**Sidewalk delivery robot: product brief**

**Who and why**
- We run our own delivery fleet in city districts and repair it in our own depots. We need a self-driving robot that carries meals and groceries along pavements.
- Volume: 150 a year.

**Load**
- 20 kg in 60 litres, including six pizza boxes of 400 × 400 × 45 mm lying flat.
- Remotely locked lid that opens and shuts itself, pressing no harder than 100 N on a trapped hand.

**Size and mass**
- At most 900 mm long, 750 mm wide and 80 kg empty.
- At least 80 mm under the belly when loaded.
- A lit marker at least 0.9 m above the ground.

**Driving**
- 8 km/h on the level, and an 8-hour shift with 25 km of driving.
- Climb a 20 % slope loaded, and hold there without power.
- Cross 30 mm lips.
- Turn round within a 1.2 m circle.

**Environment**
- Rain, puddles and salted pavements.

**Sensor set (already chosen)**
- One lidar: 71 mm base, 60 mm high, three M4 threads, with a view over the body.
- One long-lens and five fisheye cameras, and nine ultrasonic sensors; the fisheye and ultrasonic heads are 15.5 mm across.
- Two sideways radars, 28 × 28 × 12 mm.

**Upkeep**
- One person changes the battery within 2 minutes; the computer stays on.
- Any wheel drive, controller or computer is replaced within 45 minutes with hand tools.

**Cost**
- Parts under €9,000 a robot, without sensors and computer.
- Tooling under €120,000 in all.

The designer's answer:

**What the pavement asks of the wheels**

Loaded, the robot weighs 90 kg, or 883 N. A 20 % slope takes 173 N, and rolling at 3 % another 26 N. I also design for a 1.5 kN blow on each wheel from lips, and 3.5 kN on one wheel from a kerb taken at speed. Both blows are assumptions to be measured.

**Six small wheels or four larger ones**

Four 250 mm wheels would fit the length. At a 30 mm lip the two front wheels then need 2 × 221 N × 0.86 = 380 N of push, and the rear pair, at a friction of 0.7, gives 309 N. With six 190 mm wheels the front pair needs 2 × 147 N × 1.07 = 315 N and the other four give 412 N. Six wheels get over even when the front pair finds no grip.

Steered wheels lose on room. A 190 × 56 mm wheel turned 30° reaches 44 mm further inboard, so the robot grows from 656 to 744 mm wide, and with a 540 mm wheelbase it still can't turn within 1.2 m. No wheel steers; the two sides run at different speeds.

**A motor in each hub**

The slope takes 200 N × 0.095 m / 6 = 3.2 N m a wheel. A direct-drive hub motor rated at 4 N m, with a 15 N m peak, covers it without gears to wear. Turning on the spot scrubs the tyres, but even on dry ground grip limits that to 0.8 × 147 N × 0.095 m = 11 N m: under the peak, over the steady rating, so only for seconds.

At 8 km/h the motor generates 26 V, and 4 N m adds 5.5 V across the winding. The 36 V pack covers that.

Each hub holds a spring-applied 4 N m brake. Six hold 24 N m / 0.095 m = 253 N with no power.

They also serve a passer-by whom 90 kg is pushing, and who can't wait for a remote stop or the watchdog. Nose and tail each have a latching stop button with a 40 mm red head on a yellow disc. One of its contacts opens the motors' contactor and the other the brakes' feed, so both lose their current together. Twisting the button free neither restarts the robot nor frees its brakes, or it could roll down a slope; both take a remote command.

The hollow axle is held from the inner side only. A 3.5 kN blow acts 39 mm from the clamp, and 137 N m on the flatted section (371 mm³) is 370 MPa. That rules out plain stainless bar; I use 420, bought quenched and tempered, with a proof stress of about 600 MPa. Motor, rim and end caps are the same on both sides, so the depot stocks one hub motor; only the tyre is turned round to suit the side.

**Keeping six wheels on the ground**

Each front wheel has a leading arm on a leaf spring, with 52 mm of travel. The middle and rear wheels of each side share a rocking bogie with its own leaves. Six separate sprung arms would do without the bogie, but a wheel on a lip would then take load from its neighbour. Leaves need no dampers' seals or coil seats, and are cut from strip without tooling.

With 1.5 kN on both its wheels, a bogie bends the rear cross axle: 3 kN × 88 mm / 774 mm³ = 341 MPa at the 20 mm journal. The 3.5 kN blow on one of them makes it 398 MPa. Tempered 42CrMo4, zinc plated, yields only at about 750 MPa. Against fatigue from daily lips the journal's sharp shoulder needs a fillet, and a sum before release. Arms and carriers are milled 6061 aluminium, to save mass. The cheeks are laser-cut S355, because pins bear on only 2 mm of their depth.

**A body built round a pizza box**

The 400 mm boxes set the width. The tub's floor is 414 mm wide and its rim 444 mm, the body is 512 mm, and the tyres run just outside it. The tub averages 429 × 433 mm over a depth of 284 mm, or 53 litres; the lid's dome and the seal's gap add the rest.

An injection tool for a shell this size would eat most of the tooling budget, and laid-up fibreglass costs hours on every robot. At 150 a year I thermoform nose, body, lid, tub and pan from ASA, which stands sunlight, over simple tools. That asks for draft, generous radii and trimmed edges. Smaller pieces, such as the turret, the lid's shoulders and the sensor bezels, get aluminium injection tools. Nylon pieces are printed.

The load runs through a 2.5 mm galvanised steel channel, closed to a box by a 2 mm aluminium deck. A steel deck would weigh three times as much.

**Lidar and lid share one turret**

A lidar on the lid would lose its alignment at every opening and send its cable across the hinge. I put it on a fixed turret ahead of the cargo, with its base 85 mm above the lid's top. The same turret's cross barrel houses the lid's hinge and gearmotor.

I estimate the lid at 3.3 kg with its centre 0.3 m from the hinge, so it asks about 10 N m. That is the gearmotor's rating; its peak is 20 N m. Plain bushes carry the lid, so the shaft sees torque alone. The motor's current shows a trapped hand. A tapered bolt draws the lid down, and a key lock in the tail draws the bolt when there is no power.

**Energy in a drawer**

Driving 25 km against 26 N in 8 hours is 23 W at the wheels, or about 31 W from the pack. I estimate 79 W for computer, sensors and the rest, so the mean draw is 110 W. Ten cells in series and five in parallel, 36 V and 25 Ah, hold 900 Wh: 8.2 hours. A pack under the belly would need the robot lifted; a drawer at the tail needs two quarter turns of a key. A backup battery carries the computer for three minutes meanwhile.

**Water and cables**

A gutter under the lid's front seams roofs the electronics and drains through two hoses. A foam dam keeps other water in the sills, which have drains.

Each motor's cable leaves through its axle, hangs in a free loop behind the wheel, and enters pan and chassis through grommets. The turret's cables go down inside the nose.

**Assembly and repair**

The channel comes first, with cross axles, suspension, wheels and boards, then the deck. Wings, turret, nose, cargo body, tub, lid and battery follow, and the pan goes on last with six screws.

For repair, a wheel comes off with four M6 screws and a plug in its cable, not drawn yet. With the lid open, eight screws free the tub, and a hatch with six more uncovers the wheel controllers. The computer comes out forward on its own tray once the nose is off.

**Check against the brief**

- 20 kg, 60 litres, six boxes: met; about 61 litres, and the stack is 270 mm high in a 284 mm tub.
- Length and width: met, about 810 of 900 mm over the stop buttons and 656 of 750 mm.
- Mass: met by the parts' sum, 70 of 80 kg; to be weighed.
- Belly: met, about 100 mm empty and over 90 mm loaded, against 80 mm. The covers beside the wheels hang lower, at about 70 mm loaded; whether the limit counts for them is to be asked.
- Marker: met, about 1.09 m against 0.9 m.
- 8 km/h: met on the level, also with a nearly empty 30 V pack.
- 8 hours with 25 km: to be tested. A new pack gives 8.2 hours at the estimated draw; the margin is 2 %, so an aged or cold pack will fall short. Each shift therefore needs a planned change of drawer halfway: 4 hours at 110 W take 440 of the 900 Wh. That costs the fleet spare packs, and has yet to be agreed; otherwise the drawer needs more cells.
- 20 % slope: met; 3.2 of 4 N m to climb, 253 N against 173 N to hold.
- 30 mm lip: enough push by calculation; to be tested.
- 1.2 m circle: met, about 0.95 m over the tyres.
- Self-acting, remotely locked lid: drawn, with a motor each for hinge and bolt; shutting on the seal is to be tested.
- Lid force: the drive turns back at about 80 N at the seam nearest the hinge; to be tested.
- Rain and salt: to be tested.
- Sensor set: met, all carried; the open lid hides the lidar's view to the rear while the robot stands.
- Battery change and 45-minute repairs: to be tested. The computer and the boards under and beside it are the slow ones, as the nose comes off first.
- Cost: not costed. Thermoformed shells, laser-cut frame and leaves, and one hub motor used six times serve it; parts must still be quoted against €9,000 and tools against €120,000.

Some weak spots stay open. The brakes lock a dead robot until a 36 V pack is plugged into the socket in its face; unless crews carry one, each brake needs a hand release. The lid's drive has no margin at its steady rating: a lid over 3.4 kg needs a stronger gearmotor. The stop buttons sit only about 0.35 m above the ground, so an adult has to stoop to them. ISO 13850 asks for at least 0.6 m, so they must move up, to the turret or a post.

design.py (build123d, millimetres) builds the pieces and their assembly, and ends with product, the parts list, where each made piece names the folder of its shop programs. Its other words: bodies: what moves as one, the first standing still; joins: how the copies of a body hold; joints: a tree, each at 0 in the pose drawn; stops: copies that meet at the end of a range; followers: pushed along until they touch; rolls: how it runs on the floor; springs: their two ends; cables: drawn only; order: each copy with the way it comes from, and how far; show: about six seconds of the product at work; along: threaded on before the wire is fixed; carries: the load of its use; yearly: how many are made in a year; spec: the ratings, loads, sizes and flows of such a product; drives: what moves each axis; tools: tool points with their payload. Part 1 of 5:

FILE: design.py
"""Six-wheeled sidewalk delivery robot. The nose points to -y; the robot's left side is +x."""
import math
from contextlib import contextmanager
from functools import cache

from build123d import *


# ---- Stance. Body sizes are in the hull's frame, which the unloaded springs rake nose down about the front cross axle.
TYRE_D, TYRE_W, TRACK = 190, 56, 576
REACH, DROP = 135, 45  # from a cross axle to a wheel's axle: along and down
FRONT_AXLE, REAR_AXLE = (-135, 140), (135, 128)  # y, z of the two cross axles
RAKE = math.degrees(math.atan2(FRONT_AXLE[1] - REAR_AXLE[1], REAR_AXLE[0] - FRONT_AXLE[0]))
HULL = Pos(0, *FRONT_AXLE) * Rot(RAKE, 0, 0) * Pos(0, -FRONT_AXLE[0], -FRONT_AXLE[1])
SIDES = (1, -1)

# ---- Skin
HALF_W, FLOOR_Z, SEAM_Z, LID_TOP = 256, 178, 478, 555
JOINT_Y, LID_FRONT_Y, TAIL_Y = -127, -216, 395
SHELL, LID_WALL, MOULD_WALL, MOULD_DRAFT, SEAM_GAP, LID_GAP = 3, 2.5, 2.5, 0.7, 1, 2
TRIM_GAP, BOND = 0.3, 0.1  # beside a trimmed edge; a glue line
CORNER_R, RIB_ROOT_R, OPEN_EDGE_DRAFT = 1.5, 1.2, 3  # of mouldings: inside corners between walls and at ribs; edges along which the tool's halves shut
SIDE_DRAFT, TAIL_R, SHOULDER_R = 1.3, 65, 55
KNEE_Z, KNEE_R, SILL_X, SILL_R = 218, 130, 230, 14
NOSE_ROWS = [  # y, half width at the lid's seam, bottom, top, lower and upper corner radius
    (-95, 256.8, 116, 559, 130, 55), (-130, 256, 117, 554, 130, 55), (-170, 255, 119, 544, 130, 55), (-215, 254, 122, 531, 129, 55),
    (-260, 252.5, 128, 519, 124, 55), (-298, 250.5, 141, 509, 114, 55), (-325, 247, 159, 501, 101, 55), (-345, 241, 180, 492, 86, 54),
    (-359, 234, 199, 483, 74, 53), (-369, 226, 216, 474, 64, 52), (-374.5, 219, 228, 467, 56, 51), (-377, 212, 238, 460, 50, 49)]
FRONT_Y = NOSE_ROWS[-1][0]
FACE_W, FACE_H, FACE_R, FACE_Z, FACE_T, FACE_Y = 386, 182, 30, 350, 8, -363
GASKET_T, GASKET_SQUEEZED, GASKET_W = 3, 2, 5
RECESS_Y = FACE_Y + FACE_T
RECESS_GAP, RECESS_DRAFT, RECESS_LIP_R = 2, 8, 9
FACE_SCREWS = [(s * 65, z) for s in SIDES for z in (277, 423)]  # through the wings too
FACE_END_SCREWS = [(s * 176, 365) for s in SIDES]
LIGHT_X, LIGHT_W, LIGHT_H, LIGHT_FLANGE, LIGHT_BACK = 114, 33, 158, 3.5, 4
FACE_SONARS, FACE_CAMERA = [(160, 418), (-160, 418), (0, 281)], (0, 422)
CAMERA_BOSS_W, CAMERA_BOSS_T, FACE_PINHOLES = 40, 2.5, [(176, 383), (-176, 346)]
SOCKET_AT, SOCKET_D, COVER_W, COVER_H, COVER_REBATE = (-162, 299), 22, 36, 56, 0.8
STOP_AT, STOP_HEAD_D, STOP_DISC_D, STOP_L, STOP_SEAT_D = (0, 350), 40, 60, 28, 28  # x, z in the face and in the tail; length behind the disc; room for the nut's spanner
BEZEL_D, BEZEL_SEAT, BEZEL_BORE, BEZEL_H = 29, 22, 15.6, 2
SIDE_PORT_Y, SIDE_CAMERA_Z, SIDE_SONAR_Z, OVAL_T, FLANK_SONAR = -152, 452, 414, 1.5, (312, 424)
TAIL_SONAR, TAIL_CAMERA = (60, 290), (165, 430)  # x, z
VENT_Y, VENT_Z, VENT_L, VENT_H, VENT_SLATS = -212, 232, 130, 32, 6
SCOOP_Y, SCOOP_TOP, SCOOP_TILT, SCOOP_BEVEL = (-55, 315), (241, 232), 13, 35
STRIP_Y, STRIP_Z, STRIP_H, STRIP_LEAD_Y = (-122, 328), 468, 14, -110
PAN_Z, PAN_EDGE_R = 107, 15
PAN_LOW, PAN_HIGH, PAN_CORNERS = (176, -285, 356), (188, -339, 360), (55, 20)  # half width, front, rear; front and rear radius. Its rim passes inside the suspension

# ---- Turret and lid hinge
HINGE_Y, HINGE_Z, LID_OPEN = -202, 566, 90
BARREL_D, BARREL_X, POD_D, POD_X, POD_CAP_D = 66, 107, 68, 146, 48
POD_INNER_X = BARREL_X + SEAM_GAP
BARREL_MOUTH_D, BARREL_MOUTH_X = 60, (95, 105)  # inside the barrel's open ends, and the stretch that blends into them
TURRET_BASE_Y, TURRET_BASE_R, TURRET_NOTCH_Y = -331, 25, -164
LIDAR_AT, LIDAR_TILT, LIDAR_D, LIDAR_CAP_D, LIDAR_H, LIDAR_CAP_H = (-242, 640), 8, 68, 73, 60, 8
LIDAR = Pos(0, *LIDAR_AT) * Rot(LIDAR_TILT, 0, 0)
LIDAR_SCREWS, LIDAR_WAY, LIDAR_WAY_D = [(20, 0), (-20, 0), (0, 20)], LIDAR * Pos(0, -4), 16
COLUMN_FOOT, COLUMN_HEAD, COLUMN_R = (104, 122, -256, 490), (94, 110, -11), 42  # width, length, y (and z)
TELE_Z, TELE_POCKET, TELE_FLOOR_Y, TELE_RAMP = 580, (39, 69), -308, (22, 4)  # the ramp under the lens: its width at the top, and how far its foot stands out
MOTOR_D, MOTOR_L, MOTOR_PCD, MOTOR_PILOT, MOTOR_PILOT_L, HINGE_D = 42, 130, 35, 25, 5, 12  # 42 mm planetary gearmotor with its brake
LID_ARM_X, LID_ARM_T, LID_ARM_Z, HUB_D, HUB_SPIGOT, HUB_PCD, HUB_ANGLES = 109, 8, 521, 44, 20, 33, (0, 90, 180)
WING_HEAD, ARM_HUB, LID_STOP_Z, LID_LUG_R = 21.5, 23, 8, 30.5  # from the hinge: half a wing's head, a lid arm's hub, the face of the horn that stops the open lid, and the arm's lug
HINGE_BLOCK_D, HINGE_BLOCK_T, HINGE_BLOCK_SINK, HINGE_BUSH = 58, 14, 3, (23, 10)  # plain bush to ISO 3547: diameter and length
RADAR_SIZE, POD_PLUG_L, POD_KEY_D, POD_NECK, POD_CLIP_D, POD_CLIP_T = (28, 28, 12), 8, 3, (19, 10), 57, 2.8  # neck: half its width, and where the clip's barbs catch
SHOULDER_SCREWS, SHOULDER_RIB_T = [(-157, 530), (-142, 530)], 2.2
HINGE_SEAL, HINGE_SEAL_Z = (2 * BARREL_X - 4, 7, 6.4), 545  # behind the barrel; the lid's edge shuts 2 deep into it
LINER_SCREWS_Y, TAPE_Y, TAPE_T = (-50, 115, 280), (-88, 302), 1.1

# ---- Flag
FLAG_AT, FLAG_LEAN, FLAG_X, FLAG_HUB_D, FLAG_HUB_W = (-50, 422), 8, -270, 54, 20
STEM_Z, STEM_L, STEM_SOCKET, MAST_D, MAST_TOP, FLAG_Z = 27, 79, 48, 6, 550, 508  # along the mast, from the hub's middle
FLAG_W, FLAG_H, FLAG_RISE, FLAG_T, FLAG_BORDER, FLAG_PANEL_DEPTH = 68, 135, 48, 15, 11, 1

# ---- Cargo bay
BAY_HALF, BAY_Y, BAY_R, BAY_DRAFT, BAY_RIM_R = 222, (-108, 340), 28, 3, 6
TUB_WALL, LINER_WALL, PAD_T, SEAL_SQUEEZED = 2.5, 2.2, 6, 6.4
TUB_TOP = SEAM_Z + LID_GAP - SEAL_SQUEEZED
TUB_FRONT_Y, TUB_SIDE_SCREWS, TUB_TAIL_SCREWS = -127, [(243.5, y) for y in (-85, 110, 300)], [(s * 150, 372) for s in SIDES]
TUB_SCREWS = [(s * x, y) for s in SIDES for x, y in TUB_SIDE_SCREWS] + TUB_TAIL_SCREWS
SIDE_FRAME_T, SIDE_FRAME_Y, SIDE_FRAME_FOOT, SIDE_FRAME_WEB, SIDE_FRAME_FLANGES = 2, (-124, 322), 262, 30, (15, 19)  # flanges: front, top
FRAME_TAPE, FRAME_TAPE_T, FRAME_TAPES = (19, 185), 0.8, [(-107, 360, 90), (5, 454, 0), (217, 454, 0)]  # y, z and angle of each strip on a side frame
GUTTER_AT, GUTTER_FALL, GUTTER_WALL, GUTTER_H, GUTTER_DRAFT = (-119, 454), 5, 2, 14, 5  # y, z of its rear edge; it falls that way by twice the rake
GUTTER_SEAT = Pos(0, *GUTTER_AT) * Rot(-GUTTER_FALL, 0, 0)
GUTTER = GUTTER_SEAT * Pos(0, 0, BOND / 2)  # bedded in sealant, as are its screws
GUTTER_X, GUTTER_Y, GUTTER_SCREWS = (99, 222), (-175, -58), [(s * 112, y) for s in SIDES for y in (-28, -46)]
DRAIN_AT, DRAIN_D, DRAIN_BORE, DRAIN_SEAT_D = (205, -16), 10, 7, 12
LATCH_Y, LATCH_Z, LATCH_TRAVEL, BOLT_D, STRIKER_T, STRIKER_W = 370, 446, 15, 8, 4, 20
BOLT_TAPER, COLLAR_D, COLLAR_T, LID_LOCK_AT = (2.8, 8), 22, 3, (-49, 426)  # taper: rise and length; x, z of the key's lock in the tail
LID_SWITCH_SIZE, LID_SWITCH_AT, LID_SWITCH_PITCH, LID_MAGNET = (32, 12, 26), (60, 456), 20, (20, 4)
LID_BAR_W, LID_BAR_H, STRIKER_SCREWS_X = 24, 12, (16, 30)

# ---- Frame
CHANNEL_T, CHANNEL_HALF, CHANNEL_FLANGE, CHANNEL_Y = 2.5, 154, 184, (-258, 340)
CHANNEL_Z, DECK_T, DECK_HALF = PAN_Z + SHELL, 2, 200
CHANNEL_FLOOR, DECK_Z = CHANNEL_Z + CHANNEL_T, FLOOR_Z - DECK_T
PAN_SLOPE = (PAN_HIGH[0] - PAN_LOW[0]) / (DECK_Z - PAN_Z)
BOLT_LINE_X, NOSE_BOLTS_Y, BODY_BOLTS_Y, TAIL_BOLT_Y = 171, (-240, -174), (-95, 40, 190), 332
FOOT_BOLT_X, VENT_BOLT = 112, (207, -195)
PAN_SCREWS = [(s * 122, y) for s in SIDES for y in (-152, 40, 174)]
FRAME_T, WING_X, WEB_X, WEB_Z, WING_REAR_Y = 3, 90, 52, (262, 438), -135
WEB_Y = RECESS_Y + SHELL
BRACKET_Y, BRACKET_T, BRACKET_SCREWS = -268, 6, [(-238, 456), (-238, 484)]
TAIL_FRAME_Y, TAIL_FRAME_T, TAIL_FRAME_HALF = 350, 2.5, 185
CABLE_PORTS, CHASSIS_WAY_Z, PAN_WAY_Z = [(-200, 1), (70, 1), (200, -1)], 158, 160  # y where each motor's cable enters the chassis, and which way it runs to get there
CABLE_LOOP = 85  # from a wheel's axle to the corner of its cable's loop
WING_WAYS, RADAR_WAY = [(-172, 262), (-186, 424)], (-202, 497)
RADAR_LOOP = [(0, 505), (14, 491), (14, 474), (-18, 474)]  # corners of a radar's lead: outward from the radar, and z
GROMMET_SIZE, CHASSIS_WAY_D, WING_WAY_D, RADAR_WAY_D, MOTOR_CABLE_D, MOTOR_CORES_D = (20, 26), 18, 40, 12, 6.5, 5  # the cable has 3 x 1.0 and 8 x 0.14 mm2
PAN_DRAINS, PAN_SLOT_R, BULKHEAD_Y, BULKHEAD_T, SEALANT, FILLER_W = [(s * 100, -266) for s in SIDES], 4.7, 312, 4, 0.4, 8
SILL_DRAINS, SILL_DRAIN_D = [(s * x, y) for s in SIDES for x, y in ((214, -112), (210, 336))], 10
DAM_X, DAM_Y, DAM_SIZE, DECK_LIP_AT, DECK_LIP_SIZE = 186, (-122, 308), (8, 8), (75, -135), (6, 10)  # middle lines; width and height

# ---- Batteries and electronics
PACK_W, PACK_H, PACK_Z, PACK_Y, PACK_WALL, PACK_PLATE_T, PACK_GASKET_T = 272, 52, 144, (156, 338), 3, 3, 4
PACK_PLAY, PACK_KEY, PACK_END_T, PACK_LEAD, PACK_LEAD_ANGLE, PORT_LEAD = 1.5, 9, 8, 4, 30, 1  # play: a side, in the port and between the rails
PACK_SCREWS = [(s * 86, v * 21) for s in SIDES for v in SIDES]
PACK_HEAD_T, PACK_HEAD_FLANGE, PACK_NECK, PACK_POCKET, PACK_POCKET_R = 23, 4, 188, (152, 44, 17), 6
PACK_SEAL_T, PACK_SEAL_SQUEEZED, PACK_VENT_X, PACK_VENT_D = 1.5, 1.2, -60, 6
LOCK_SEAL_T, LOCK_SEAL_SQUEEZED, SEALING_WASHER = 1, 0.8, (9, 4.1, 1)
PORT_Y, PORT_T, PORT_SCREWS_Z = 327.2, 8, (130, 158)
PAN_HATCH_HALF, PAN_HATCH_Z = PACK_W / 2 + 16, CHANNEL_FLOOR - 1
RAIL_Y, RAIL_SCREWS_Y, RAIL_SCREW_Z = (186, 316), (216, 286), 128
LOCK_X, LOCK_D, LOCK_FLATS, CAM_L, CAM_T, CAM_SQUARE, HANDLE_PITCH = 121, 16, 13.5, 22, 4, 7, 96
CAM_SECTOR, CAM_LAND, CAM_RAMP = (150, 196), (-9, 2), 14  # degrees that a cam's tip spans; the corner where its ramp begins, and how steep that is
PLUG_Z, PLUG_PITCH, PLUG_L, SOCKET_Y, SOCKET_STUDS = 154, 56, 24, 118, [(s * 42, 104) for s in SIDES]
SOCKET_L, EAR_L, EAR_T = 18, 12, 2.5
FLOOR_UNITS = {"Contactor": ((85, 99), (44, 34, 38)), "Fuse box": ((-85, 99), (44, 34, 32)), "Brake resistor": ((108, -228), (56, 48, 26))}  # place and size; each has an ear at either end
BOARD_T, STANDOFF_H, BOARD_MARGIN = 1.6, 10, 5
DRIVER_SIZE, DRIVERS_Y = (200, 62), (-84, -18, 48)
PLATFORM_SIZE, PLATFORM_AT = (130, 100), (0, -206)
BODY_BOARD_SIZE, BODY_BOARD_AT = (110, 80), (-235, 362)
LIGHT_BOARD_SIZE, LIGHT_SCREW_Z = (28, 150), 68
BACKUP_SIZE, BACKUP_AT, STRAP_STUD = (64, 96, 42), (-242, 378), 44
COMPUTER_SIZE, COMPUTER_Y, COMPUTER_FEET = (116, 110, 62), -245, (96, 90)
TRAY_SIZE, TRAY_PITCH, TRAY_OPENING = (172, 122), (156, 98), (-219, (140, 158))  # the computer's tray; the deck's opening under it: y and size
DECK_HATCH_SIZE, DECK_HATCH_Y, DECK_HATCH_PITCH = (262, 250), -3, (244, 97)
ROUTER_SIZE, ROUTER_AT, ROUTER_PITCH = (110, 80, 24), (-235, 350), 90
FAN_SIZE, FAN_T, FAN_AT, FAN_PITCH, SPEAKER_FLANGE = 60, 20, (-238, 230), 50, 4
DUCT_X, DUCT_WALL = 215, 2.5
IMU_AT, IMU_PITCH = (0, -322), 32
DRIVER_PLUGS = {"motor": (90, 0), "bus": (0, -24), "can": (9, 25)}  # from the board's middle; the motor and CAN plugs stand on both sides
PLATFORM_PLUGS = {"wheel bus": (-49, 42), "body": (-33, 42), "computer": (-13, 43), "computer bus": (3, 42), "router": (16, 42), "coil": (28, 42), "battery": (44, 42), "backup": (45, -41), "drive": (-46, -43), "resistor": (-33, -43), "rescue": (-58, -22), "stops": (-25, 30)}
BODY_PLUGS = {"left radar": (-37, 33), "right radar": (-22, 33), "lid": (-2, 33), "front sonars": (20, 33), "headlights": (36, 33), "left strip": (-49, 22), "right strip": (-49, 11), "flag": (-49, 0), "latch": (-49, -11), "tail lights": (-49, -22),
              "rear sonars": (-36, -33), "supply": (-12, -33), "speaker": (22, -33), "fan": (36, -33), "lid switches": (49, 12)}
LIGHT_PLUG_Z, CELL_GAP, CELL_ROWS_L = 45, 7, 146

# ---- Suspension. Sizes are from a cross axle: x toward the wheel, y up, z across.
ARM_X, ARM_W, CHEEK_GAP, CHEEK_T, MOUNT_PLATE_T = 227, 43.6, 46, 6, 10
CROSS_D, CROSS_SEAT_D, CROSS_BAR_D, SPACER_D, END_PLAY = 20, 22, 23, 26, 0.2
PIVOT_BUSH, PIVOT_FLANGE = (23, 15), (30, 1.5)  # flanged bush to ISO 3547, diameter and length of each
BLOCK_X = ARM_X - CHEEK_GAP / 2 - MOUNT_PLATE_T
BLOCK_W, BLOCK_Y, BLOCK_BOLTS = 80, (-15, 27), [(s * 31, v) for s in SIDES for v in (17, -2)]
AXLE_D, AXLE_FLAT, CLAMP_PITCH, CLAMP_T = 17, 6.5, (30, 24), 8
ARM_NOSE, ARM_SOLE, ARM_HUB_R, BOOT_SCREW_Y = (158, -20.5), -DROP - AXLE_FLAT + 0.3, 20.5, -34
ARM_RANGE, BOGIE_ROCK = (-9, 13), 20  # droop and bump; each way from the hull
ARM_PIVOT, ARM_STOP, FRONT_STOP, PIN_D, BUSH_D = (36, -14), (72, -17), (53, -17), 12, 14
ARM_BACK = (ARM_STOP[0], 0.5)  # a bogie arm's highest corner, clear of the leaf at full bump
PIN_PILOT, CAP_PILOT, AXLE_RECESS, PLATE_SEAT = 2, (13, 3), 3.5, 6  # how far a pivot's or a stop's pin enters its cheek, an axle cap's spigot and its recess, and the axle's seat in the mount plate
BUFFER_D, PEG_AT, PEG_D, PEG_L, PEG_BUFFER_D, PEG_BUFFER_L = 16, (103, -41.5), 12, 50, 24, 10
BEAM_X, BEAM_T, BEAM_H = 189, 8, 40  # the bogie's stop, between the pan and the inner cheek
CARRIER_HALF, CARRIER_LOW, CARRIER_SCREWS = 22, -35, [(s * 12, -26) for s in SIDES]
SEAT_X, SEAT_SCREW, SEAT_LEAF_X = (-54, -22), (-30, -31), -44
LEAF_Y, LEAF_W, LEAF_BEND_R, LEAF_SLOPE, LEAF_RUN, DOWEL_D = 22, 40, 100, 20, 84, 8
FRONT_LEAF_T, FRONT_LEAF_RUNS, BOGIE_LEAF_T, BOGIE_LEAF_RUNS = 1.5, (90, 36, 4), 1.2, (90, 40, 12)  # straight ends, from the main leaf up
FRONT_CAMBERS, BOGIE_CAMBERS = (13, 8, 2), (13, 8, 7)  # degrees by which each leaf is rolled further than it sits
BOGIE_LEAF_HOLES, FRONT_LEAF_HOLES, LEAF_CLAMP_T = [(s * 16, 0) for s in SIDES], [(SEAT_LEAF_X, s * 10) for s in SIDES], {"Front": 6, "Bogie": 4}
BOOT_X, BOOT_LOW, BOOT_WALL, BOOT_R, BOOT_SLOT = (98, 163), -63, 2.5, 7, 20  # low: its open lower edge, at the nose
BOOT_SLOPE, BOOT_ROOM = 18, 4.7  # of its roof, and from there down to the dowel: the main leaf's tip rises as the leaf bends

# ---- Hub motor. z runs outward from the tyre's middle.
RIM_D, RIM_W, RIM_BORE, RIM_WELL, CAP_PCD, CAP_SCREWS = 144, 46, 122, (136, 16), 135, 6
TREAD_GROOVES, TREAD_DEPTH, TYRE_GRIP = 40, 4, 2  # grip: how much smaller than the rim the tyre is moulded
TYRE_LUGS, LUG_D, LUG_DEPTH = 12, 12, 3.5  # round lugs on each side of the tyre's bead, in notches of the rim
GROOVE_FLOOR, GROOVE_FLANK, GROOVE_LINE = 1.2, 28, [(4, -11, 0), (9, -4, 0.6), (15, 0, 1.7), (22, 1, 5), (29, 1, 14)]  # line: across, along, and down with the crown
CAP_FLANGE_T, CAP_BOSS_D, CAP_FACE, CAP_SPIGOT, CAP_HUB_D = 3.5, 106, 30.5, 3.5, 48
CAP_RECESSES, CAP_HEXAGON = [(115, 23.5), (98, 27)], 49  # diameter and floor; across the flats that drive the brake's disc
WHEEL_BEARING, BEARING_Z, SEAL = (17, 40, 12), 13, (17, 28, 5)  # bearing 6203
STATOR_D, STATOR_W, STATOR_TEETH, STATOR_BORE, STATOR_Z, MAGNETS, ROTOR_W = 109, 20, 18, 22, -1, 20, 24
AXLE_IN, AXLE_BORE, LEAD_HOLE_D, LEAD_HOLE_Z, KEY = -82, 9, 10, -7, (6, 6, 11)  # key to DIN 6885
HALL_R, HALL_Z, HALL_ARC, HALL_PLUG, HALL_POSTS = (26, 54.5), -16, 134, (-9, 32), [(31, 40), (31, -40)]  # posts: radius, angle
HALL_LATCH, HALL_ANGLES, HALL_LEAD_R, HALL_LEAD_L = (1.5, 4, 3.2), (30, 90, 150), 53.3, 6  # flat TO-92; three slots apart, which is 240 electrical degrees
BRAKE_D, BRAKE_Z, BRAKE_DISC_Z, BRAKE_PCD, BRAKE_ANGLES = 95, (13, 26), (22.2, 24.2), 65, (30, 150, 270)
HUB_CAP_D, HUB_CAP_KNEE, HUB_CAP_TOP, HUB_CAP_FACE_D, HUB_CAP_DIMPLE, HUB_CAP_WALL = 110, 32, 40, 97, (30, 1.5), 2
HUB_CAP_PARTING = 1.5  # the skirt's widest line, over its edge; the gate lies there, clear of the end cap

PRESS, RUBBER_GRIP = 0.02, 0.3  # interference of pressed rings, bushes and dowels, and of rubber in a bore
BEARING_SLIP, BUSH_PLAY = 0.02, 0.08  # a standing axle in its bearings (g6), and a cross axle or a pin in its bushes
AXLE_ZINC = 0.01  # on the cross axles, whose journals are turned under it

# ---- Threads: pitch, clearance hole, and the hole that a self-clinching nut takes
PITCH = {3: 0.5, 4: 0.7, 5: 0.8, 6: 1, 8: 1.25, 16: 1}
CLEAR = {3: 3.4, 4: 4.5, 5: 5.5, 6: 6.6, 8: 9}
CLINCH = {3: (4.2, 6.3, 1.5), 4: (5.4, 7.9, 2), 5: (6.4, 8.7, 2)}  # hole, body, height
UP, DOWN = (Align.CENTER, Align.CENTER, Align.MIN), (Align.CENTER, Align.CENTER, Align.MAX)
X, Y, Z = Vector(1, 0, 0), Vector(0, 1, 0), Vector(0, 0, 1)
CUT, KEEP = Mode.SUBTRACT, Mode.INTERSECT


def tan(degrees):
    return math.tan(math.radians(degrees))


def polar(radius, degrees, centre=(0, 0)):
    return centre[0] + radius * math.cos(math.radians(degrees)), centre[1] + radius * math.sin(math.radians(degrees))


def turned(point, degrees, centre=(0, 0)):
    x, y = point[0] - centre[0], point[1] - centre[1]
    return polar(math.hypot(x, y), math.degrees(math.atan2(y, x)) + degrees, centre)


def grid(width, height, centre=(0, 0)):
    return [(centre[0] + s * width / 2, centre[1] + v * height / 2) for s in SIDES for v in SIDES]


def board_holes(size, centre=(0, 0)):
    return grid(size[0] - 2 * BOARD_MARGIN, size[1] - 2 * BOARD_MARGIN, centre)


def at(point, normal, along=None):
    """A place whose z is the normal."""
    return Plane(origin=point, x_dir=along, z_dir=normal).location


def front_plane(y):
    """x and z as drawn, looking from the nose; it extrudes toward the nose."""
    return Plane.XZ.offset(-y)


def outline(points, radii=0, plane=Plane.XY):
    """A closed polygon with rounded corners."""
    with BuildSketch(plane) as sketch:
        Polygon(*points, align=None)
        for point, radius in zip(points, radii if isinstance(radii, (list, tuple)) else [radii] * len(points)):
            if radius:
                fillet(sketch.vertices().sort_by_distance((*point, 0))[0], radius)
    return sketch.sketch


def both_sides(half):
    """The corners of a shape that is symmetric about its second axis."""
    return half + [(-a, b) for a, b in reversed(half) if a]


def strip(points, thickness, plane=Plane.XY, radius=None):
    """The section of bent sheet along its middle line; the inside radius is one thickness if none is given."""
    with BuildSketch(plane) as sketch:
        with BuildLine():
            FilletPolyline(*points, radius=(radius or thickness) + thickness / 2)
        trace(line_width=thickness)
    return sketch.sketch


def slab(x, y, z, mode=Mode.ADD):
    """A box between limits."""
    with Locations((min(x), min(y), min(z))):
        Box(abs(x[1] - x[0]), abs(y[1] - y[0]), abs(z[1] - z[0]), align=Align.MIN, mode=mode)


def rod(d, z, mode=Mode.ADD):
    """A cylinder on the z axis between limits."""
    with Locations((0, 0, min(z))):
        Cylinder(d / 2, abs(z[1] - z[0]), align=UP, mode=mode)


def spin(points, radii=0, mode=Mode.ADD):
    """Revolves a section of (radius, z) about z."""
    revolve(outline(points, radii, Plane.XZ), Axis.Z, mode=mode)


def drill(d, depth, places):
    with Locations(*places):
        Cylinder(d / 2, depth, align=DOWN, mode=CUT)


def tap(d, depth, places):
    """A blind thread, drilled three pitches deeper."""
    drill(d, depth, places)
    drill(d - PITCH[d], depth + 3 * PITCH[d], places)


def countersink(d, depth, places):
    """A clearance hole with the cone of ISO 10642."""
    drill(CLEAR[d], depth, places)
    with Locations(*places):
        Cone(d / 2, 1.12 * d, 0.62 * d, align=DOWN, mode=CUT)


def roots(builder, feature):
    """The edges along which a feature runs into a lofted wall."""
    skin = feature.shell()
    return builder.edges().filter_by(GeomType.BSPLINE).filter_by(lambda e: skin.distance_to(e @ 0.5) < 0.01)


def mirrored(part):
    with BuildPart() as other:
        add(mirror(part, Plane.YZ, mode=Mode.PRIVATE))
    return other.part


# ======== Skin: each form is the outside, or with a wall the room inside it
@cache
def nose_form(wall=0):
    """The nose as one lofted body, with the face's recess."""
    with BuildPart() as form:
        sections = []
        for k, (y, half, low, top, low_r, top_r) in enumerate(NOSE_ROWS):
            behind, ahead = NOSE_ROWS[max(k - 1, 0)], NOSE_ROWS[min(k + 1, len(NOSE_ROWS) - 1)]
            lean = math.atan2((behind[1] - ahead[1]) / 2 + (behind[3] - ahead[3] + ahead[2] - behind[2]) / 4, behind[0] - ahead[0])
            inset, back = wall * math.cos(lean), wall * (1 if y == FRONT_Y else math.sin(lean))
            draft = tan(SIDE_DRAFT) * min(1, (half - NOSE_ROWS[-1][1]) / 35)
            corners = both_sides([(half - inset - (SEAM_Z - low) * draft, low + inset), (half - inset + (top - SEAM_Z) * draft, top - inset)])
            sections.append(outline(corners, [r - inset for r in (low_r, top_r, top_r, low_r)], front_plane(y + back)))
        loft(sections)
        grow = RECESS_GAP + wall * tan(45 - RECESS_DRAFT / 2)
        with BuildSketch(front_plane(RECESS_Y + wall)) as floor:
            with Locations((0, FACE_Z)):
                RectangleRounded(FACE_W + 2 * grow, FACE_H + 2 * grow, FACE_R + grow)
        with BuildPart(mode=CUT) as recess:
            extrude(floor.sketch, RECESS_Y - FRONT_Y, taper=-RECESS_DRAFT)
            fillet(recess.edges().group_by(Axis.Y)[-1], 2.5 + wall)
        lip = form.faces().filter_by(GeomType.PLANE).sort_by(Axis.Y)[0].inner_wires()[0]
        fillet(lip.edges(), RECESS_LIP_R - wall)
    return form.part


def tail_form(half_section, radii, wall):
    """A section run back from the nose, and turned round the two rear corners."""
    corner_x, corner_y, start_y = HALF_W - TAIL_R, TAIL_Y - TAIL_R, JOINT_Y - 40
    with BuildSketch(front_plane(corner_y)) as section:
        add(outline(both_sides(half_section), radii + radii[::-1]))
        if wall:
            offset(amount=-wall)
    with BuildPart() as form:
        flank = split(section.sketch, Plane.YZ.offset(corner_x), mode=Mode.PRIVATE)
        corner = Axis((corner_x, corner_y, 0), Z)
        revolve(flank, corner, 90)
        extrude(flank.rotate(corner, 90), corner_x, dir=-X)
        mirror(about=Plane.YZ)
        extrude(section.sketch, corner_y - start_y, dir=-Y)
    return form.part


@cache
def body_form(wall=0):
    """The cargo body, with the scoop along each sill."""
    above = 15
    side = [(SILL_X, FLOOR_Z), (HALF_W + (KNEE_Z - SEAM_Z) * tan(SIDE_DRAFT), KNEE_Z), (HALF_W + above * tan(SIDE_DRAFT), SEAM_Z + above)]
    floor = Plane((SCOOP_TOP[0], 0, SCOOP_TOP[1]), Y, Vector(1, 0, -tan(SCOOP_TILT))).offset(-wall)
    grow = wall * tan(SCOOP_BEVEL / 2)
    corners = [(SCOOP_Y[0] - 40 - grow, -110), (SCOOP_Y[1] + 40 + grow, -110), (SCOOP_Y[1] + grow, grow), (SCOOP_Y[0] - grow, grow)]
    with BuildPart() as scoop:
        extrude(outline(corners, 22 + grow, floor), 24, dir=floor.z_dir, taper=SCOOP_BEVEL - 90)
        fillet(scoop.faces().sort_by(Axis(floor.origin, floor.z_dir))[0].edges(), 12 + wall)
    with BuildPart() as form:
        add(tail_form(side, [SILL_R, KNEE_R, 0], wall))
        add([scoop.part, mirrored(scoop.part)], mode=CUT)
        fillet(form.edges(Select.NEW), 8 - wall)
    return form.part


@cache
def lid_form(wall=0):
    below, draft = 15, 2
    return tail_form([(HALF_W + below * tan(draft), SEAM_Z - below), (HALF_W - (LID_TOP - SEAM_Z) * tan(draft), LID_TOP)], [0, SHOULDER_R], wall)


@cache
def pan_form(wall=0):
    height = DECK_Z - PAN_Z
    with BuildPart() as form:
        sections = []
        for z in (PAN_Z + wall, DECK_Z + 10):
            half, front, rear = (low + (high - low) * (z - PAN_Z) / height - way * wall * math.hypot(1, (high - low) / height) for low, high, way in zip(PAN_LOW, PAN_HIGH, (1, -1, 1)))
            sections.append(outline(both_sides([(half, front), (half, rear)]), [r - wall for r in PAN_CORNERS + PAN_CORNERS[::-1]], Plane.XY.offset(z)))
        loft(sections, ruled=True)
        fillet(form.edges().group_by(Axis.Z)[0], PAN_EDGE_R - wall)
    return form.part


@cache
def dish_form(depth, grow=0):
    """The room of the tub or the lid's liner, standing on its flange; grown, the same with its wall."""
    inset = grow * tan(45 - BAY_DRAFT / 2)
    with BuildPart() as form:
        with BuildSketch(Plane.XY.offset(grow)):
            with Locations((0, sum(BAY_Y) / 2)):
                RectangleRounded(2 * (BAY_HALF + inset), BAY_Y[1] - BAY_Y[0] + 2 * inset, BAY_R + inset)
        extrude(amount=depth, taper=BAY_DRAFT)
        fillet(form.edges().group_by(Axis.Z)[-1], 14 + grow)
        slab((-HALF_W - 20, HALF_W + 20), (LID_FRONT_Y - 20, TAIL_Y + 20), (-10, grow))
        fillet(form.faces().filter_by(Plane.XY).sort_by(Axis.Z)[1].inner_wires()[0].edges(), BAY_RIM_R - grow)
    return form.part


def nose_port(side, z):
    """A place on the nose's side, z outward and x up."""
    point, normal = nose_form().find_intersection_points(Axis((side * 400, SIDE_PORT_Y, z), -side * X))[0]
    return at(point, normal, Z - normal * normal.Z)


def body_port(way, across, z):
    """A place on the cargo body's side or tail, z outward and x up."""
    slope = tan(SIDE_DRAFT)
    out = HALF_W + (z - SEAM_Z) * slope
    point = Vector(across, out + TAIL_Y - HALF_W, z) if way == Y else Vector(way.X * out, across, z)
    return at(point, way - Z * slope, Z + way * slope)


FLANK_SONARS = [body_port(s * X, *FLANK_SONAR) for s in SIDES]
TAIL_SONARS = [body_port(Y, s * TAIL_SONAR[0], TAIL_SONAR[1]) for s in SIDES]
TAIL_CAMERAS = [body_port(Y, s * TAIL_CAMERA[0], TAIL_CAMERA[1]) for s in SIDES]
TAIL_LIGHTS = [body_port(Y, s * LIGHT_X, FACE_Z) for s in SIDES]
TAIL_STOP = body_port(Y, *STOP_AT)
LID_LOCK = body_port(Y, *LID_LOCK_AT) * Rot(0, 0, -90)
FLAG_PORT = body_port(-X, *FLAG_AT)
FLAG_HOLES = [(0, s * 13) for s in SIDES]
FLAG_SCREWS = [FLAG_PORT * Pos(*p) for p in FLAG_HOLES]
DECK_BOLTS = [(s * BOLT_LINE_X, y) for s in SIDES for y in (*NOSE_BOLTS_Y, *BODY_BOLTS_Y, TAIL_BOLT_Y)]


def turret_opening():
    """The plan of what the nose's top leaves open for the turret, the knuckles and the lid."""
    base, pod, pod_y = POD_INNER_X, POD_X + 1.5, HINGE_Y - POD_D / 2 - 4
    half = [(base, TURRET_BASE_Y - SEAM_GAP), (base, pod_y), (pod, pod_y), (pod, LID_FRONT_Y), (300, LID_FRONT_Y), (300, 0)]
    radii = [TURRET_BASE_R + SEAM_GAP, 0, 6.5, 0, 0, 0]
    return outline(both_sides(half), radii + radii[::-1], Plane.XY.offset(SEAM_Z))


def vent_outline(grow=0):
    with BuildSketch(Plane.YZ) as sketch:
        with Locations((VENT_Y, VENT_Z)):
            RectangleRounded(VENT_L + 2 * grow, VENT_H + 2 * grow, 8 + grow)
    return sketch.sketch


def face_openings():
    """What the nose leaves open behind the face panel."""
    light_grow, port_d = LIGHT_FLANGE + 2, BEZEL_SEAT + 2
    with BuildSketch() as sketch:
        with Locations([(s * LIGHT_X, FACE_Z) for s in SIDES]):
            SlotOverall(LIGHT_H + 2 * light_grow, LIGHT_W + 2 * light_grow, rotation=90)
        with Locations(*FACE_SONARS, FACE_CAMERA, SOCKET_AT):
            Circle(port_d / 2)
        with Locations(STOP_AT):
            Circle(STOP_SEAT_D / 2)
        with Locations(*FACE_SCREWS, *FACE_END_SCREWS):
            Circle(CLEAR[4] / 2)
    return sketch.sketch


def make_nose():
    with BuildPart() as nose:
        add(nose_form())
        add(nose_form(SHELL), mode=CUT)
        slab((-300, 300), (-400, JOINT_Y - SEAM_GAP / 2), (FLOOR_Z + TRIM_GAP, 600), KEEP)
        extrude(turret_opening(), 100, dir=Z, mode=CUT)
        extrude(vent_outline(), 300, both=True, mode=CUT)
        extrude(front_plane(RECESS_Y) * face_openings(), SHELL + 0.2, dir=Y, mode=CUT)
        drill(BEZEL_SEAT, 8, [nose_port(s, z) * Pos(0, 0, 2) for s in SIDES for z in (SIDE_CAMERA_Z, SIDE_SONAR_Z)])
    return nose.part


def tail_windows():
    with BuildSketch(front_plane(TAIL_Y + 5)) as sketch:
        with Locations([(place.position.X, place.position.Z) for place in TAIL_LIGHTS]):
            SlotOverall(LIGHT_H + 0.6, LIGHT_W + 0.6, rotation=90)
    return sketch.sketch


def floor_notch():
    """What the cargo body's floor leaves open for the deck's hatch"""
    half, rear = DECK_HATCH_SIZE[0] / 2 + 1.5, DECK_HATCH_Y + DECK_HATCH_SIZE[1] / 2 + 1.5
    return outline(both_sides([(half, JOINT_Y - 12), (half, rear)]), 10, Plane.XY.offset(FLOOR_Z))


def lock_hole(corner=0):
    """The double D that a 16 mm cam lock takes."""
    with BuildSketch() as hole:
        Circle(LOCK_D / 2 + 0.15)
        Rectangle(2 * LOCK_D, LOCK_FLATS + 0.3, mode=KEEP)
        if corner:
            fillet(hole.vertices(), corner)
    return hole.sketch


def lid_lock_hole():
    return front_plane(TAIL_Y) * Pos(*LID_LOCK_AT) * lock_hole(2.5)


def make_cargo_body():
    with BuildPart() as body:
        add(body_form())
        add(body_form(SHELL), mode=CUT)
        slab((-300, 300), (JOINT_Y + SEAM_GAP / 2, 420), (FLOOR_Z - 10, SEAM_Z), KEEP)
        drill(CLEAR[5] + 1, SHELL, [(x, y, FLOOR_Z + SHELL) for x, y in DECK_BOLTS if y > JOINT_Y])
        drill(SILL_DRAIN_D, SHELL + 1, [(*p, FLOOR_Z + SHELL + 1) for p in SILL_DRAINS])
        drill(BEZEL_SEAT, SHELL + 1, FLANK_SONARS + TAIL_SONARS + TAIL_CAMERAS)
        drill(CLEAR[4], SHELL + 1, FLAG_SCREWS)
        drill(LOCK_D + 0.3, SHELL + 1, [TAIL_STOP])
        drill(5, SHELL + 1, [FLAG_PORT] + [body_port(s * X, STRIP_LEAD_Y, STRIP_Z - 2) for s in SIDES])
        extrude(tail_windows(), 20, mode=CUT)
        extrude(lid_lock_hole(), 10, dir=-Y, mode=CUT)
        extrude(floor_notch(), 2 * SHELL, both=True, mode=CUT)
    return body.part


def make_lid_skin():
    with BuildPart() as skin:
        add(lid_form())
        add(lid_form(LID_WALL), mode=CUT)
        slab((-300, 300), (JOINT_Y + SEAM_GAP / 2, 420), (SEAM_Z + LID_GAP, 600), KEEP)
    return skin.part


def pan_slot(y, width, low):
    """A notch in the pan's side, open to its rim, so that the pan drops clear of what passes through."""
    top = DECK_Z + 10
    return outline(rectangle(width, top - low, (y, (top + low) / 2)), PAN_SLOT_R, Plane.YZ)


def pan_side(z):
    """Half the pan's outside width at a height."""
    return PAN_LOW[0] + (z - PAN_Z) * PAN_SLOPE


BLOCK_LOW, BLOCK_TOP = (REAR_AXLE[1] + y for y in BLOCK_Y)  # the front blocks hang upside down, between the same heights
CABLE_SLANT = round(pan_side(PAN_WAY_Z) - SHELL / 2 - CHANNEL_HALF + CHANNEL_T / 2)  # a motor's cable runs at 45 degrees from the pan to the chassis


def pan_slots():
    """For the axle blocks and the cables' grommets"""
    blocks = [pan_slot(y, BLOCK_W + 1.4, BLOCK_LOW - 0.7) for y, _ in (FRONT_AXLE, REAR_AXLE)]
    return blocks + [pan_slot(y - way * CABLE_SLANT, GROMMET_SIZE[0], PAN_WAY_Z - GROMMET_SIZE[1] / 2) for y, way in CABLE_PORTS]


def make_belly_pan():
    with BuildPart() as pan:
        add(pan_form())
        add(pan_form(SHELL), mode=CUT)
        slab((-300, 300), (-400, 400), (PAN_Z - 10, DECK_Z - TRIM_GAP), KEEP)
        for slot in pan_slots():
            extrude(slot, 300, both=True, mode=CUT)
        drill(CLEAR[5] + 1, SHELL, [(x, y, PAN_Z + SHELL) for x, y in PAN_SCREWS])
        drill(5, SHELL, [(x, y, PAN_Z + SHELL) for x, y in PAN_DRAINS])
        slab((-PAN_HATCH_HALF, PAN_HATCH_HALF), (PORT_Y, 400), (PAN_HATCH_Z, 200), CUT)
    return pan.part


def make_pan_bulkhead():
    """Closes the room between the chassis and the pan against spray from the battery's hatch"""
    inner, low, flange = CHANNEL_HALF + SEALANT, CHANNEL_Z + SEALANT, DECK_Z - CHANNEL_T - SEALANT
    wall = lambda z: (pan_side(z) - (SHELL + BOND) * math.hypot(1, PAN_SLOPE), z)
    with BuildPart() as bulkhead:
        plate([(inner, low), wall(low), wall(flange), (inner, flange)], [0, PAN_EDGE_R - SHELL, 0, CHANNEL_T], BULKHEAD_T)
    return bulkhead.part


def pan_port(side, y, way):
    """Where a motor's cable passes the pan, short of its hole in the chassis; x points back to the wheel."""
    return at((side * pan_side(PAN_WAY_Z), y - way * CABLE_SLANT, PAN_WAY_Z), (side, 0, -PAN_SLOPE), -way * Y)


def rim_outline(front, inset):
    """The plan of a flange that reaches out to the skin."""
    half, rear = HALF_W - inset, TAIL_Y - inset
    return outline(both_sides([(half - 2, front), (half, rear)]), [6, TAIL_R - inset, TAIL_R - inset, 6])


def striker_slot():
    """Open to the flange's edge: the striker swings back as it rises."""
    with BuildSketch() as slot:
        with Locations((0, LATCH_Y - STRIKER_W / 2 - 3)):
            RectangleRounded(STRIKER_T + 8, 50, 4.5, align=(Align.CENTER, Align.MIN))
    return slot.sketch


TUB_DEPTH = TUB_TOP - FLOOR_Z - SHELL - PAD_T - TUB_WALL
LINER_Z = SEAM_Z + LID_GAP
LINER_DEPTH = LID_ARM_Z - LINER_WALL - LINER_Z
LINER_SCREWS = [(s * (LID_ARM_X + LID_ARM_T / 2), y) for s in SIDES for y in LINER_SCREWS_Y]


def make_cargo_tub():
    """Upside down, as it lies on its tool; 60 litres with the liner's dome"""
    with BuildPart() as tub:
        add(dish_form(TUB_DEPTH, TUB_WALL))
        add(dish_form(TUB_DEPTH), mode=CUT)
        extrude(rim_outline(TUB_FRONT_Y, SHELL + 1), 400, both=True, mode=KEEP)
        extrude(striker_slot(), 10, both=True, mode=CUT)
        drill(CLEAR[4] + 1, TUB_WALL, [(x, y, TUB_WALL) for x, y in TUB_SCREWS])
    return tub.part


def make_lid_liner():
    with BuildPart() as liner:
        add(dish_form(LINER_DEPTH, LINER_WALL))
        add(dish_form(LINER_DEPTH), mode=CUT)
        extrude(rim_outline(TURRET_NOTCH_Y + 5, LID_WALL + 1.5), 100, both=True, mode=KEEP)
        extrude(striker_slot(), 10, both=True, mode=CUT)
        drill(CLEAR[4] + 1, LINER_WALL, [(x, y, LINER_DEPTH + LINER_WALL) for x, y in LINER_SCREWS])
    return liner.part


def gutter_form(wall=0):
    """A U round the wings' heads; z = 0 is its underside."""
    inset, height = wall * tan(45 - GUTTER_DRAFT / 2), GUTTER_H + 10 - wall
    with BuildPart() as form:
        sections = []
        for z, grow in ((wall, -inset), (wall + height, height * tan(GUTTER_DRAFT) - inset)):
            inner, outer, front, middle = GUTTER_X[0] - grow, GUTTER_X[1] + grow, GUTTER_Y[0] - grow, GUTTER_Y[1] - grow
            radii = [12 + grow] * 3 + [8 - grow]
            sections.append(outline(both_sides([(outer, grow), (outer, front), (inner, front), (inner, middle)]), radii + radii[::-1], Plane.XY.offset(z)))
        loft(sections, ruled=True)
        fillet(form.edges().group_by(Axis.Z)[0], 5 - wall)
    return form.part


DRAINS = [GUTTER * Pos(s * DRAIN_AT[0], DRAIN_AT[1], GUTTER_WALL) for s in SIDES]


def make_gutter():
    """It roofs the electronics. Rain through the knuckles' slots, the lid's front seams or off the tub's flange lands in it, and leaves by two hoses"""
    with BuildPart() as gutter:
        add(gutter_form())
        add(gutter_form(GUTTER_WALL), mode=CUT)
        slab((-300, 300), (-300, 300), (-10, GUTTER_H), KEEP)
        drill(CLEAR[4], GUTTER_WALL, [(*p, GUTTER_WALL) for p in GUTTER_SCREWS])
        drill(DRAIN_SEAT_D, GUTTER_WALL, [GUTTER.inverse() * drain for drain in DRAINS])
    return gutter.part


def column_form(wall=0, edge=11):
    """The turret's column: upright, with its top tipped under the lidar."""
    with BuildPart() as form:
        with BuildSketch(Plane.XY.offset(COLUMN_FOOT[3] - wall)):
            with Locations((0, COLUMN_FOOT[2])):
                RectangleRounded(COLUMN_FOOT[0] - 2 * wall, COLUMN_FOOT[1] - 2 * wall, COLUMN_R - wall)
        with BuildSketch(Plane(LIDAR).offset(-max(wall, 0))):
            with Locations((0, COLUMN_HEAD[2])):
                RectangleRounded(COLUMN_HEAD[0] - 2 * wall, COLUMN_HEAD[1] - 2 * wall, COLUMN_R - wall)
        loft(ruled=True)
        fillet(form.faces().filter_by(GeomType.PLANE).sort_by(Axis.Z)[-1].edges(), edge - wall)
    return form.part


def barrel_outline(d, draft=2 * MOULD_DRAFT):
    """A barrel on the hinge's axis; its skirt runs down from the widest line with draft"""
    foot = d / 2 + (HINGE_Z - SEAM_Z) * tan(draft)
    with BuildSketch(Plane.YZ) as sketch:
        with BuildLine():
            top = CenterArc((HINGE_Y, HINGE_Z), d / 2, draft, 180 - 2 * draft)
            Polyline(top @ 1, (HINGE_Y - foot, SEAM_Z), (HINGE_Y + foot, SEAM_Z), top @ 0)
        make_face()
    return sketch.sketch

def tele_pocket():
    """The recess round the long-lens camera, which a slide forms; a ramp fans out from under the lens to its sill."""
    top, foot = TELE_Z - BEZEL_D / 2 - 1, TELE_Z - TELE_POCKET[1] / 2 - 2
    with BuildPart() as ramp:
        extrude(outline([(TELE_FLOOR_Y, top), (TELE_FLOOR_Y, foot), (TELE_FLOOR_Y - TELE_RAMP[1], foot)], 0, Plane.YZ), TELE_POCKET[0], both=True)
        fan = both_sides([(TELE_RAMP[0] / 2, top), (TELE_POCKET[0] / 2 + 3, foot)])
        extrude(outline(fan, 0, front_plane(TELE_FLOOR_Y)), TELE_RAMP[1], dir=-Y, taper=5, mode=KEEP)
    with BuildPart() as pocket:
        with BuildSketch(front_plane(TELE_FLOOR_Y)):
            with Locations((0, TELE_Z - 1)):
                RectangleRounded(*TELE_POCKET, 9)
        extrude(amount=50, taper=-3)
        add(ramp.part, mode=CUT)
    return pocket.part


def turret_plan():
    corners = both_sides([(BARREL_X + 0.5, TURRET_BASE_Y), (BARREL_X + 0.5, JOINT_Y)])
    return outline(corners, [TURRET_BASE_R, 0, 0, TURRET_BASE_R], Plane.XY.offset(SEAM_Z + 6))


@cache
def turret_form():
    """The outside: a patch of the nose's top, the column with the seam of its hood, and the hinge's barrel."""
    step, base_tilt, base_z, cove = 0.8, 15, 520, 8
    with BuildPart() as jacket:  # the hood lies under its seam, not over it
        add(column_form(-step))
        edge = [(-340, 523), (-309, 523), (-277, 588), (-236, 616), (-180, 618), (-180, 680), (-340, 680)]
        extrude(outline(edge, [0, 10, 60, 40, 0, 0, 0], Plane.YZ), 70, both=True, mode=CUT)
    with BuildPart() as collar:  # the cove at the column's foot
        base = Plane(Pos(0, COLUMN_FOOT[2], base_z) * Rot(base_tilt, 0, 0))
        for angle in (12, 35, 58, 75):
            grow = cove * (1 - math.sin(math.radians(angle))) - 0.9
            with BuildSketch(base.offset(cove * (1 - math.cos(math.radians(angle))) - 1)):
                RectangleRounded(COLUMN_FOOT[0] + 2 * grow, COLUMN_FOOT[1] + 3 + 2 * grow, COLUMN_R + grow)
        loft()
    with BuildPart() as form:
        add(nose_form())
        slab((-300, 300), (LID_FRONT_Y, 0), (0, 600), CUT)
        add(jacket.part)
        add(column_form())
        barrel = extrude(barrel_outline(BARREL_D), BARREL_X + 1, both=True)
        extrude(turret_plan(), 180, dir=Z, taper=MOULD_DRAFT, mode=KEEP)
        fillet(roots(form, barrel).filter_by(lambda e: abs((e @ 0.5).X) < BARREL_X - 5), CORNER_R)
        add(collar.part)
    return form.part


@cache
def turret_room():
    """The inside, with the pad behind the camera's recess; it runs out through the barrel's mouths."""
    half, back, low = TELE_POCKET[0] / 2 + 2, TELE_FLOOR_Y + 2, TELE_Z - TELE_POCKET[1] / 2 - 4
    with BuildPart() as pad:
        extrude(outline(both_sides([(half, -330), (half, back)]), 0, Plane.XY.offset(low)), 110, dir=Z, taper=-1.5 * MOULD_DRAFT)
    with BuildPart() as room:
        add(column_form(MOULD_WALL))
        add(pad.part, mode=CUT)
        barrel = extrude(barrel_outline(BARREL_D - 2 * MOULD_WALL), BARREL_MOUTH_X[0], both=True)
        for s in SIDES:
            mouth = Pos(s * BARREL_MOUTH_X[1]) * barrel_outline(BARREL_MOUTH_D, OPEN_EDGE_DRAFT)
            loft([Pos(s * BARREL_MOUTH_X[0]) * barrel_outline(BARREL_D - 2 * MOULD_WALL), mouth], ruled=True)
            extrude(mouth, 40, dir=s * X)
        split(bisect_by=Plane.XY.offset(COLUMN_FOOT[3]))
        fillet(roots(room, barrel).filter_by(lambda e: e.center().Z > COLUMN_FOOT[3] + 1 and abs(e.center().X) < COLUMN_FOOT[0] / 2), CORNER_R + MOULD_WALL)
    return room.part


@cache
def turret_moulding():
    with BuildPart() as turret:
        add(turret_form())
        add(nose_form(SHELL), mode=CUT)
        add(turret_room(), mode=CUT)
        add(tele_pocket(), mode=CUT)
    return turret.part


def make_turret_housing():
    with BuildPart() as turret:
        add(turret_moulding())
        drill(BEZEL_SEAT, 5, [at((0, TELE_FLOOR_Y, TELE_Z), -Y)])
        drill(CLEAR[4], 5, [LIDAR * Pos(*p) for p in LIDAR_SCREWS])
        drill(LIDAR_WAY_D, 5, [LIDAR_WAY])
    return turret.part


@cache
def shoulder_form(wall=0):
    """The nose's top, with its sides leaning in as the lid's do."""
    low, lean = SEAM_Z - 40, tan(1.2)
    with BuildPart() as form:
        corners = [[(-20, low), (half - wall + (SEAM_Z - low) * lean, low), (half - wall - (top - SEAM_Z) * lean, top - 1.03 * wall), (-20, top - 1.03 * wall)] for _, half, _, top, _, _ in NOSE_ROWS[:5]]
        loft([outline(points, [0, 0, SHOULDER_R - wall, 0], front_plane(row[0])) for points, row in zip(corners, NOSE_ROWS)])
    return form.part


def shoulder_plan():
    """What a shoulder takes of the top; its front and rear edges have draft."""
    front, rear, height = LID_FRONT_Y + LID_GAP, JOINT_Y - SEAM_GAP, 150
    lean = height * tan(MOULD_DRAFT)
    with BuildPart() as plan:
        extrude(outline([(front, LINER_Z), (rear, LINER_Z), (rear + lean, LINER_Z + height), (front - lean, LINER_Z + height)], 0, Plane.YZ.offset(TRIM_GAP)), 280, dir=X)
        slab((0, POD_INNER_X), (-300, TURRET_NOTCH_Y), (400, 700), CUT)
    return plan.part


def pod_room():
    with BuildPart() as room:
        extrude(barrel_outline(POD_D - 2 * MOULD_WALL).moved(Pos(POD_INNER_X - 1)), POD_X - POD_INNER_X + 1 - MOULD_WALL, dir=X)
        chamfer(room.edges().group_by(Axis.X)[-1].filter_by(lambda e: e.center().Z > SEAM_Z + 1), 2.5)
    return room.part


def pod_form():
    with BuildPart() as pod:
        extrude(barrel_outline(POD_D).moved(Pos(POD_INNER_X)), POD_X - POD_INNER_X, dir=X)
        chamfer(pod.edges().group_by(Axis.X)[-1].filter_by(lambda e: e.center().Z > SEAM_Z + 1), 4)
    return pod.part


@cache
def shoulder_moulding():
    """The lid's black front corner, with its knuckle; a rib is screwed to the lid's arm. It leaves the mould a degree outward of upright."""
    arm, foot, web = LID_ARM_X + LID_ARM_T, LID_ARM_Z + 2, JOINT_Y - 5
    with BuildPart() as ribs:
        extrude(outline([(arm, foot), (arm + SHOULDER_RIB_T - 0.2, foot), (arm + SHOULDER_RIB_T + 1, foot + 40), (arm, foot + 40)], 0, front_plane(JOINT_Y)), 42)
        extrude(outline([(TURRET_NOTCH_Y, foot), (web + 0.7, foot), (web + 1.2, foot + 40), (TURRET_NOTCH_Y - 0.5, foot + 40)], 0, Plane.YZ), 300, dir=X, mode=KEEP)
        extrude(outline([(web - 0.7, foot), (web + 0.7, foot), (web + 1.2, foot + 40), (web - 1.2, foot + 40)], 0, Plane.YZ.offset(arm)), 150, dir=X)
        add(shoulder_form(1), mode=KEEP)
    with BuildPart() as shoulder:
        add(shoulder_form())
        add(shoulder_plan(), mode=KEEP)
        add(pod_form())
        add(shoulder_form(MOULD_WALL), mode=CUT)
        add(pod_room(), mode=CUT)
        fillet([e for e in roots(shoulder, pod_form()) if e in roots(shoulder, shoulder_form())], CORNER_R)
        add(ribs.part)
        crotch = shoulder.edges().sort_by_distance((arm + SHOULDER_RIB_T, web - 1, foot + 10))[0]
        fillet(roots(shoulder, ribs.part) + [crotch], RIB_ROOT_R)
    return shoulder.part


POD_KEY = (POD_X, HINGE_Y, HINGE_Z + POD_CAP_D / 2)


def make_left_shoulder():
    with BuildPart() as shoulder:
        add(shoulder_moulding())
        drill(POD_KEY_D, 6, [at(POD_KEY, X)])  # for the cap's key
        drill(POD_CAP_D, 6, [at((POD_X, HINGE_Y, HINGE_Z), X)])
        drill(CLEAR[4], 4, [at((LID_ARM_X + LID_ARM_T, y, z), -X) for y, z in SHOULDER_SCREWS])
    return shoulder.part


def make_right_shoulder():
    return mirrored(make_left_shoulder())


def pod_neck(grow=0):
    """The flats of a pod cap that its clip slides over, and the steps behind which the barbs drop."""
    half, catch, step = POD_NECK[0] + grow, POD_NECK[1] + grow, 1.5
    return outline(both_sides([(half, -POD_CAP_D), (half, catch), (half - step, catch + 0.7), (half - step, POD_CAP_D)]))


def make_pod_cap():
    """The radome in a knuckle's end. Its key and its square pocket set the radar level, and a clip behind the wall locks it over the hinge's screws."""
    r, floor = POD_CAP_D / 2 - 0.05, -0.5
    with BuildPart() as cap:
        spin([(0, 1.5), (r + 1, 1.5), (r + 2, 0.5), (r + 2, 0), (r, 0), (r, 0.5 - POD_PLUG_L), (r - 0.5, -POD_PLUG_L), (0, -POD_PLUG_L)])
        with Locations((0, POD_CAP_D / 2)):
            Cylinder(POD_KEY_D / 2 - 0.05, MOULD_WALL - 0.5, align=DOWN)
        with BuildSketch(Plane.XY.offset(floor)):
            RectangleRounded(RADAR_SIZE[0] + 0.3, RADAR_SIZE[1] + 0.3, 3)
        extrude(amount=-POD_PLUG_L, mode=CUT)
        with BuildSketch(Plane.XY.offset(0.2 - MOULD_WALL)):
            Circle(POD_CAP_D)
            add(pod_neck(), mode=CUT)
        extrude(amount=-POD_CLIP_T - 0.3, mode=CUT)
    return cap.part


def make_pod_clip():
    """A horseshoe that is pushed in through the knuckle's open underside, which only the open lid uncovers"""
    tip, ramp = POD_NECK[0] - 0.7, POD_NECK[1] + 2
    with BuildSketch() as neck:
        Circle(POD_CAP_D / 2 + 0.2)
        add(pod_neck(0.1), mode=KEEP)
    with BuildPart() as clip:
        with BuildSketch():
            Circle(POD_CLIP_D / 2)
            with Locations((0, -POD_CLIP_D / 2 - 3)):
                RectangleRounded(14, 14, 3)  # the tab that it is pulled out by
            add(neck.sketch, mode=CUT)
            add(outline(both_sides([(tip, 0), (tip, ramp), (tip + 2, ramp + 6), (tip + 2, POD_CLIP_D)])), mode=CUT)
        extrude(amount=POD_CLIP_T)
    return clip.part


@cache
def louvres():
    """Bonded in the nose; their foot screws the nose's side to the deck."""
    pitch = VENT_H / VENT_SLATS
    with BuildPart() as flange:
        extrude(vent_outline(7), 300, dir=X)
        slab((VENT_BOLT[0] + 9, 300), (VENT_BOLT[1] - 10, VENT_BOLT[1] + 10), (FLOOR_Z, VENT_Z))
        add(nose_form(SHELL + 2 * BOND), mode=KEEP)
    with BuildPart() as vent:
        extrude(vent_outline(-0.4), 300, dir=X)
        add(nose_form(1), mode=KEEP)
        add(flange.part)
        add(nose_form(SHELL + 4), mode=CUT)
        slab((VENT_BOLT[0] - 8, VENT_BOLT[0] + 14), (VENT_BOLT[1] - 10, VENT_BOLT[1] + 10), (FLOOR_Z, FLOOR_Z + 4))
        with BuildSketch(Plane.YZ):
            with Locations((VENT_Y, VENT_Z)), GridLocations(1, pitch * 0.86, 1, VENT_SLATS):
                Rectangle(VENT_L - 14, pitch / 2)
        extrude(amount=300, mode=CUT)
        drill(CLEAR[4], 4, [(*VENT_BOLT, FLOOR_Z + 4)])
    return vent.part


FAN_SCREWS = grid(FAN_PITCH, FAN_PITCH, FAN_AT)


def make_left_vent():
    """The intake. A fan on the duct behind the louvres draws the air in, and spray drains from the duct's floor"""
    ends, sides = [VENT_Y + s * (VENT_L / 2 + 4) for s in SIDES], [FAN_AT[1] + s * (FAN_SIZE / 2 + 3) for s in SIDES]
    within = lambda limits: (limits[0] - DUCT_WALL, limits[1] + DUCT_WALL)
    seats = [at((DUCT_X, *p), -X) for p in FAN_SCREWS]
    with BuildPart() as vent:
        slab((DUCT_X, 300), ends, sides)
        slab((DUCT_X + DUCT_WALL, 300), within(ends), within(sides), CUT)
        add(nose_form(SHELL + 3 * BOND), mode=KEEP)
        with Locations(*seats):
            Cylinder(5, 9.5, align=DOWN)
        drill(5, 7.5, seats)
        drill(FAN_SIZE - 4, DUCT_WALL, [at((DUCT_X, *FAN_AT), -X)])
        drill(3, DUCT_WALL, [(DUCT_X + 6, ends[1] + 6, sides[1] + DUCT_WALL)])
        add(louvres())
    return vent.part


def make_right_vent():
    """The air's way out, and the speaker's."""
    return mirrored(louvres())


FACE = Plane((0, FACE_Y, FACE_Z), X, -Y).location  # the face panel's front, z outward


def on_face(x, z, depth=0):
    return Pos(x, z - FACE_Z, -depth)


GASKET_RINGS = [(FACE_W - 2 * inset, FACE_H - 2 * inset, FACE_R - inset) for inset in (GASKET_W + 0.5, 0.5)]
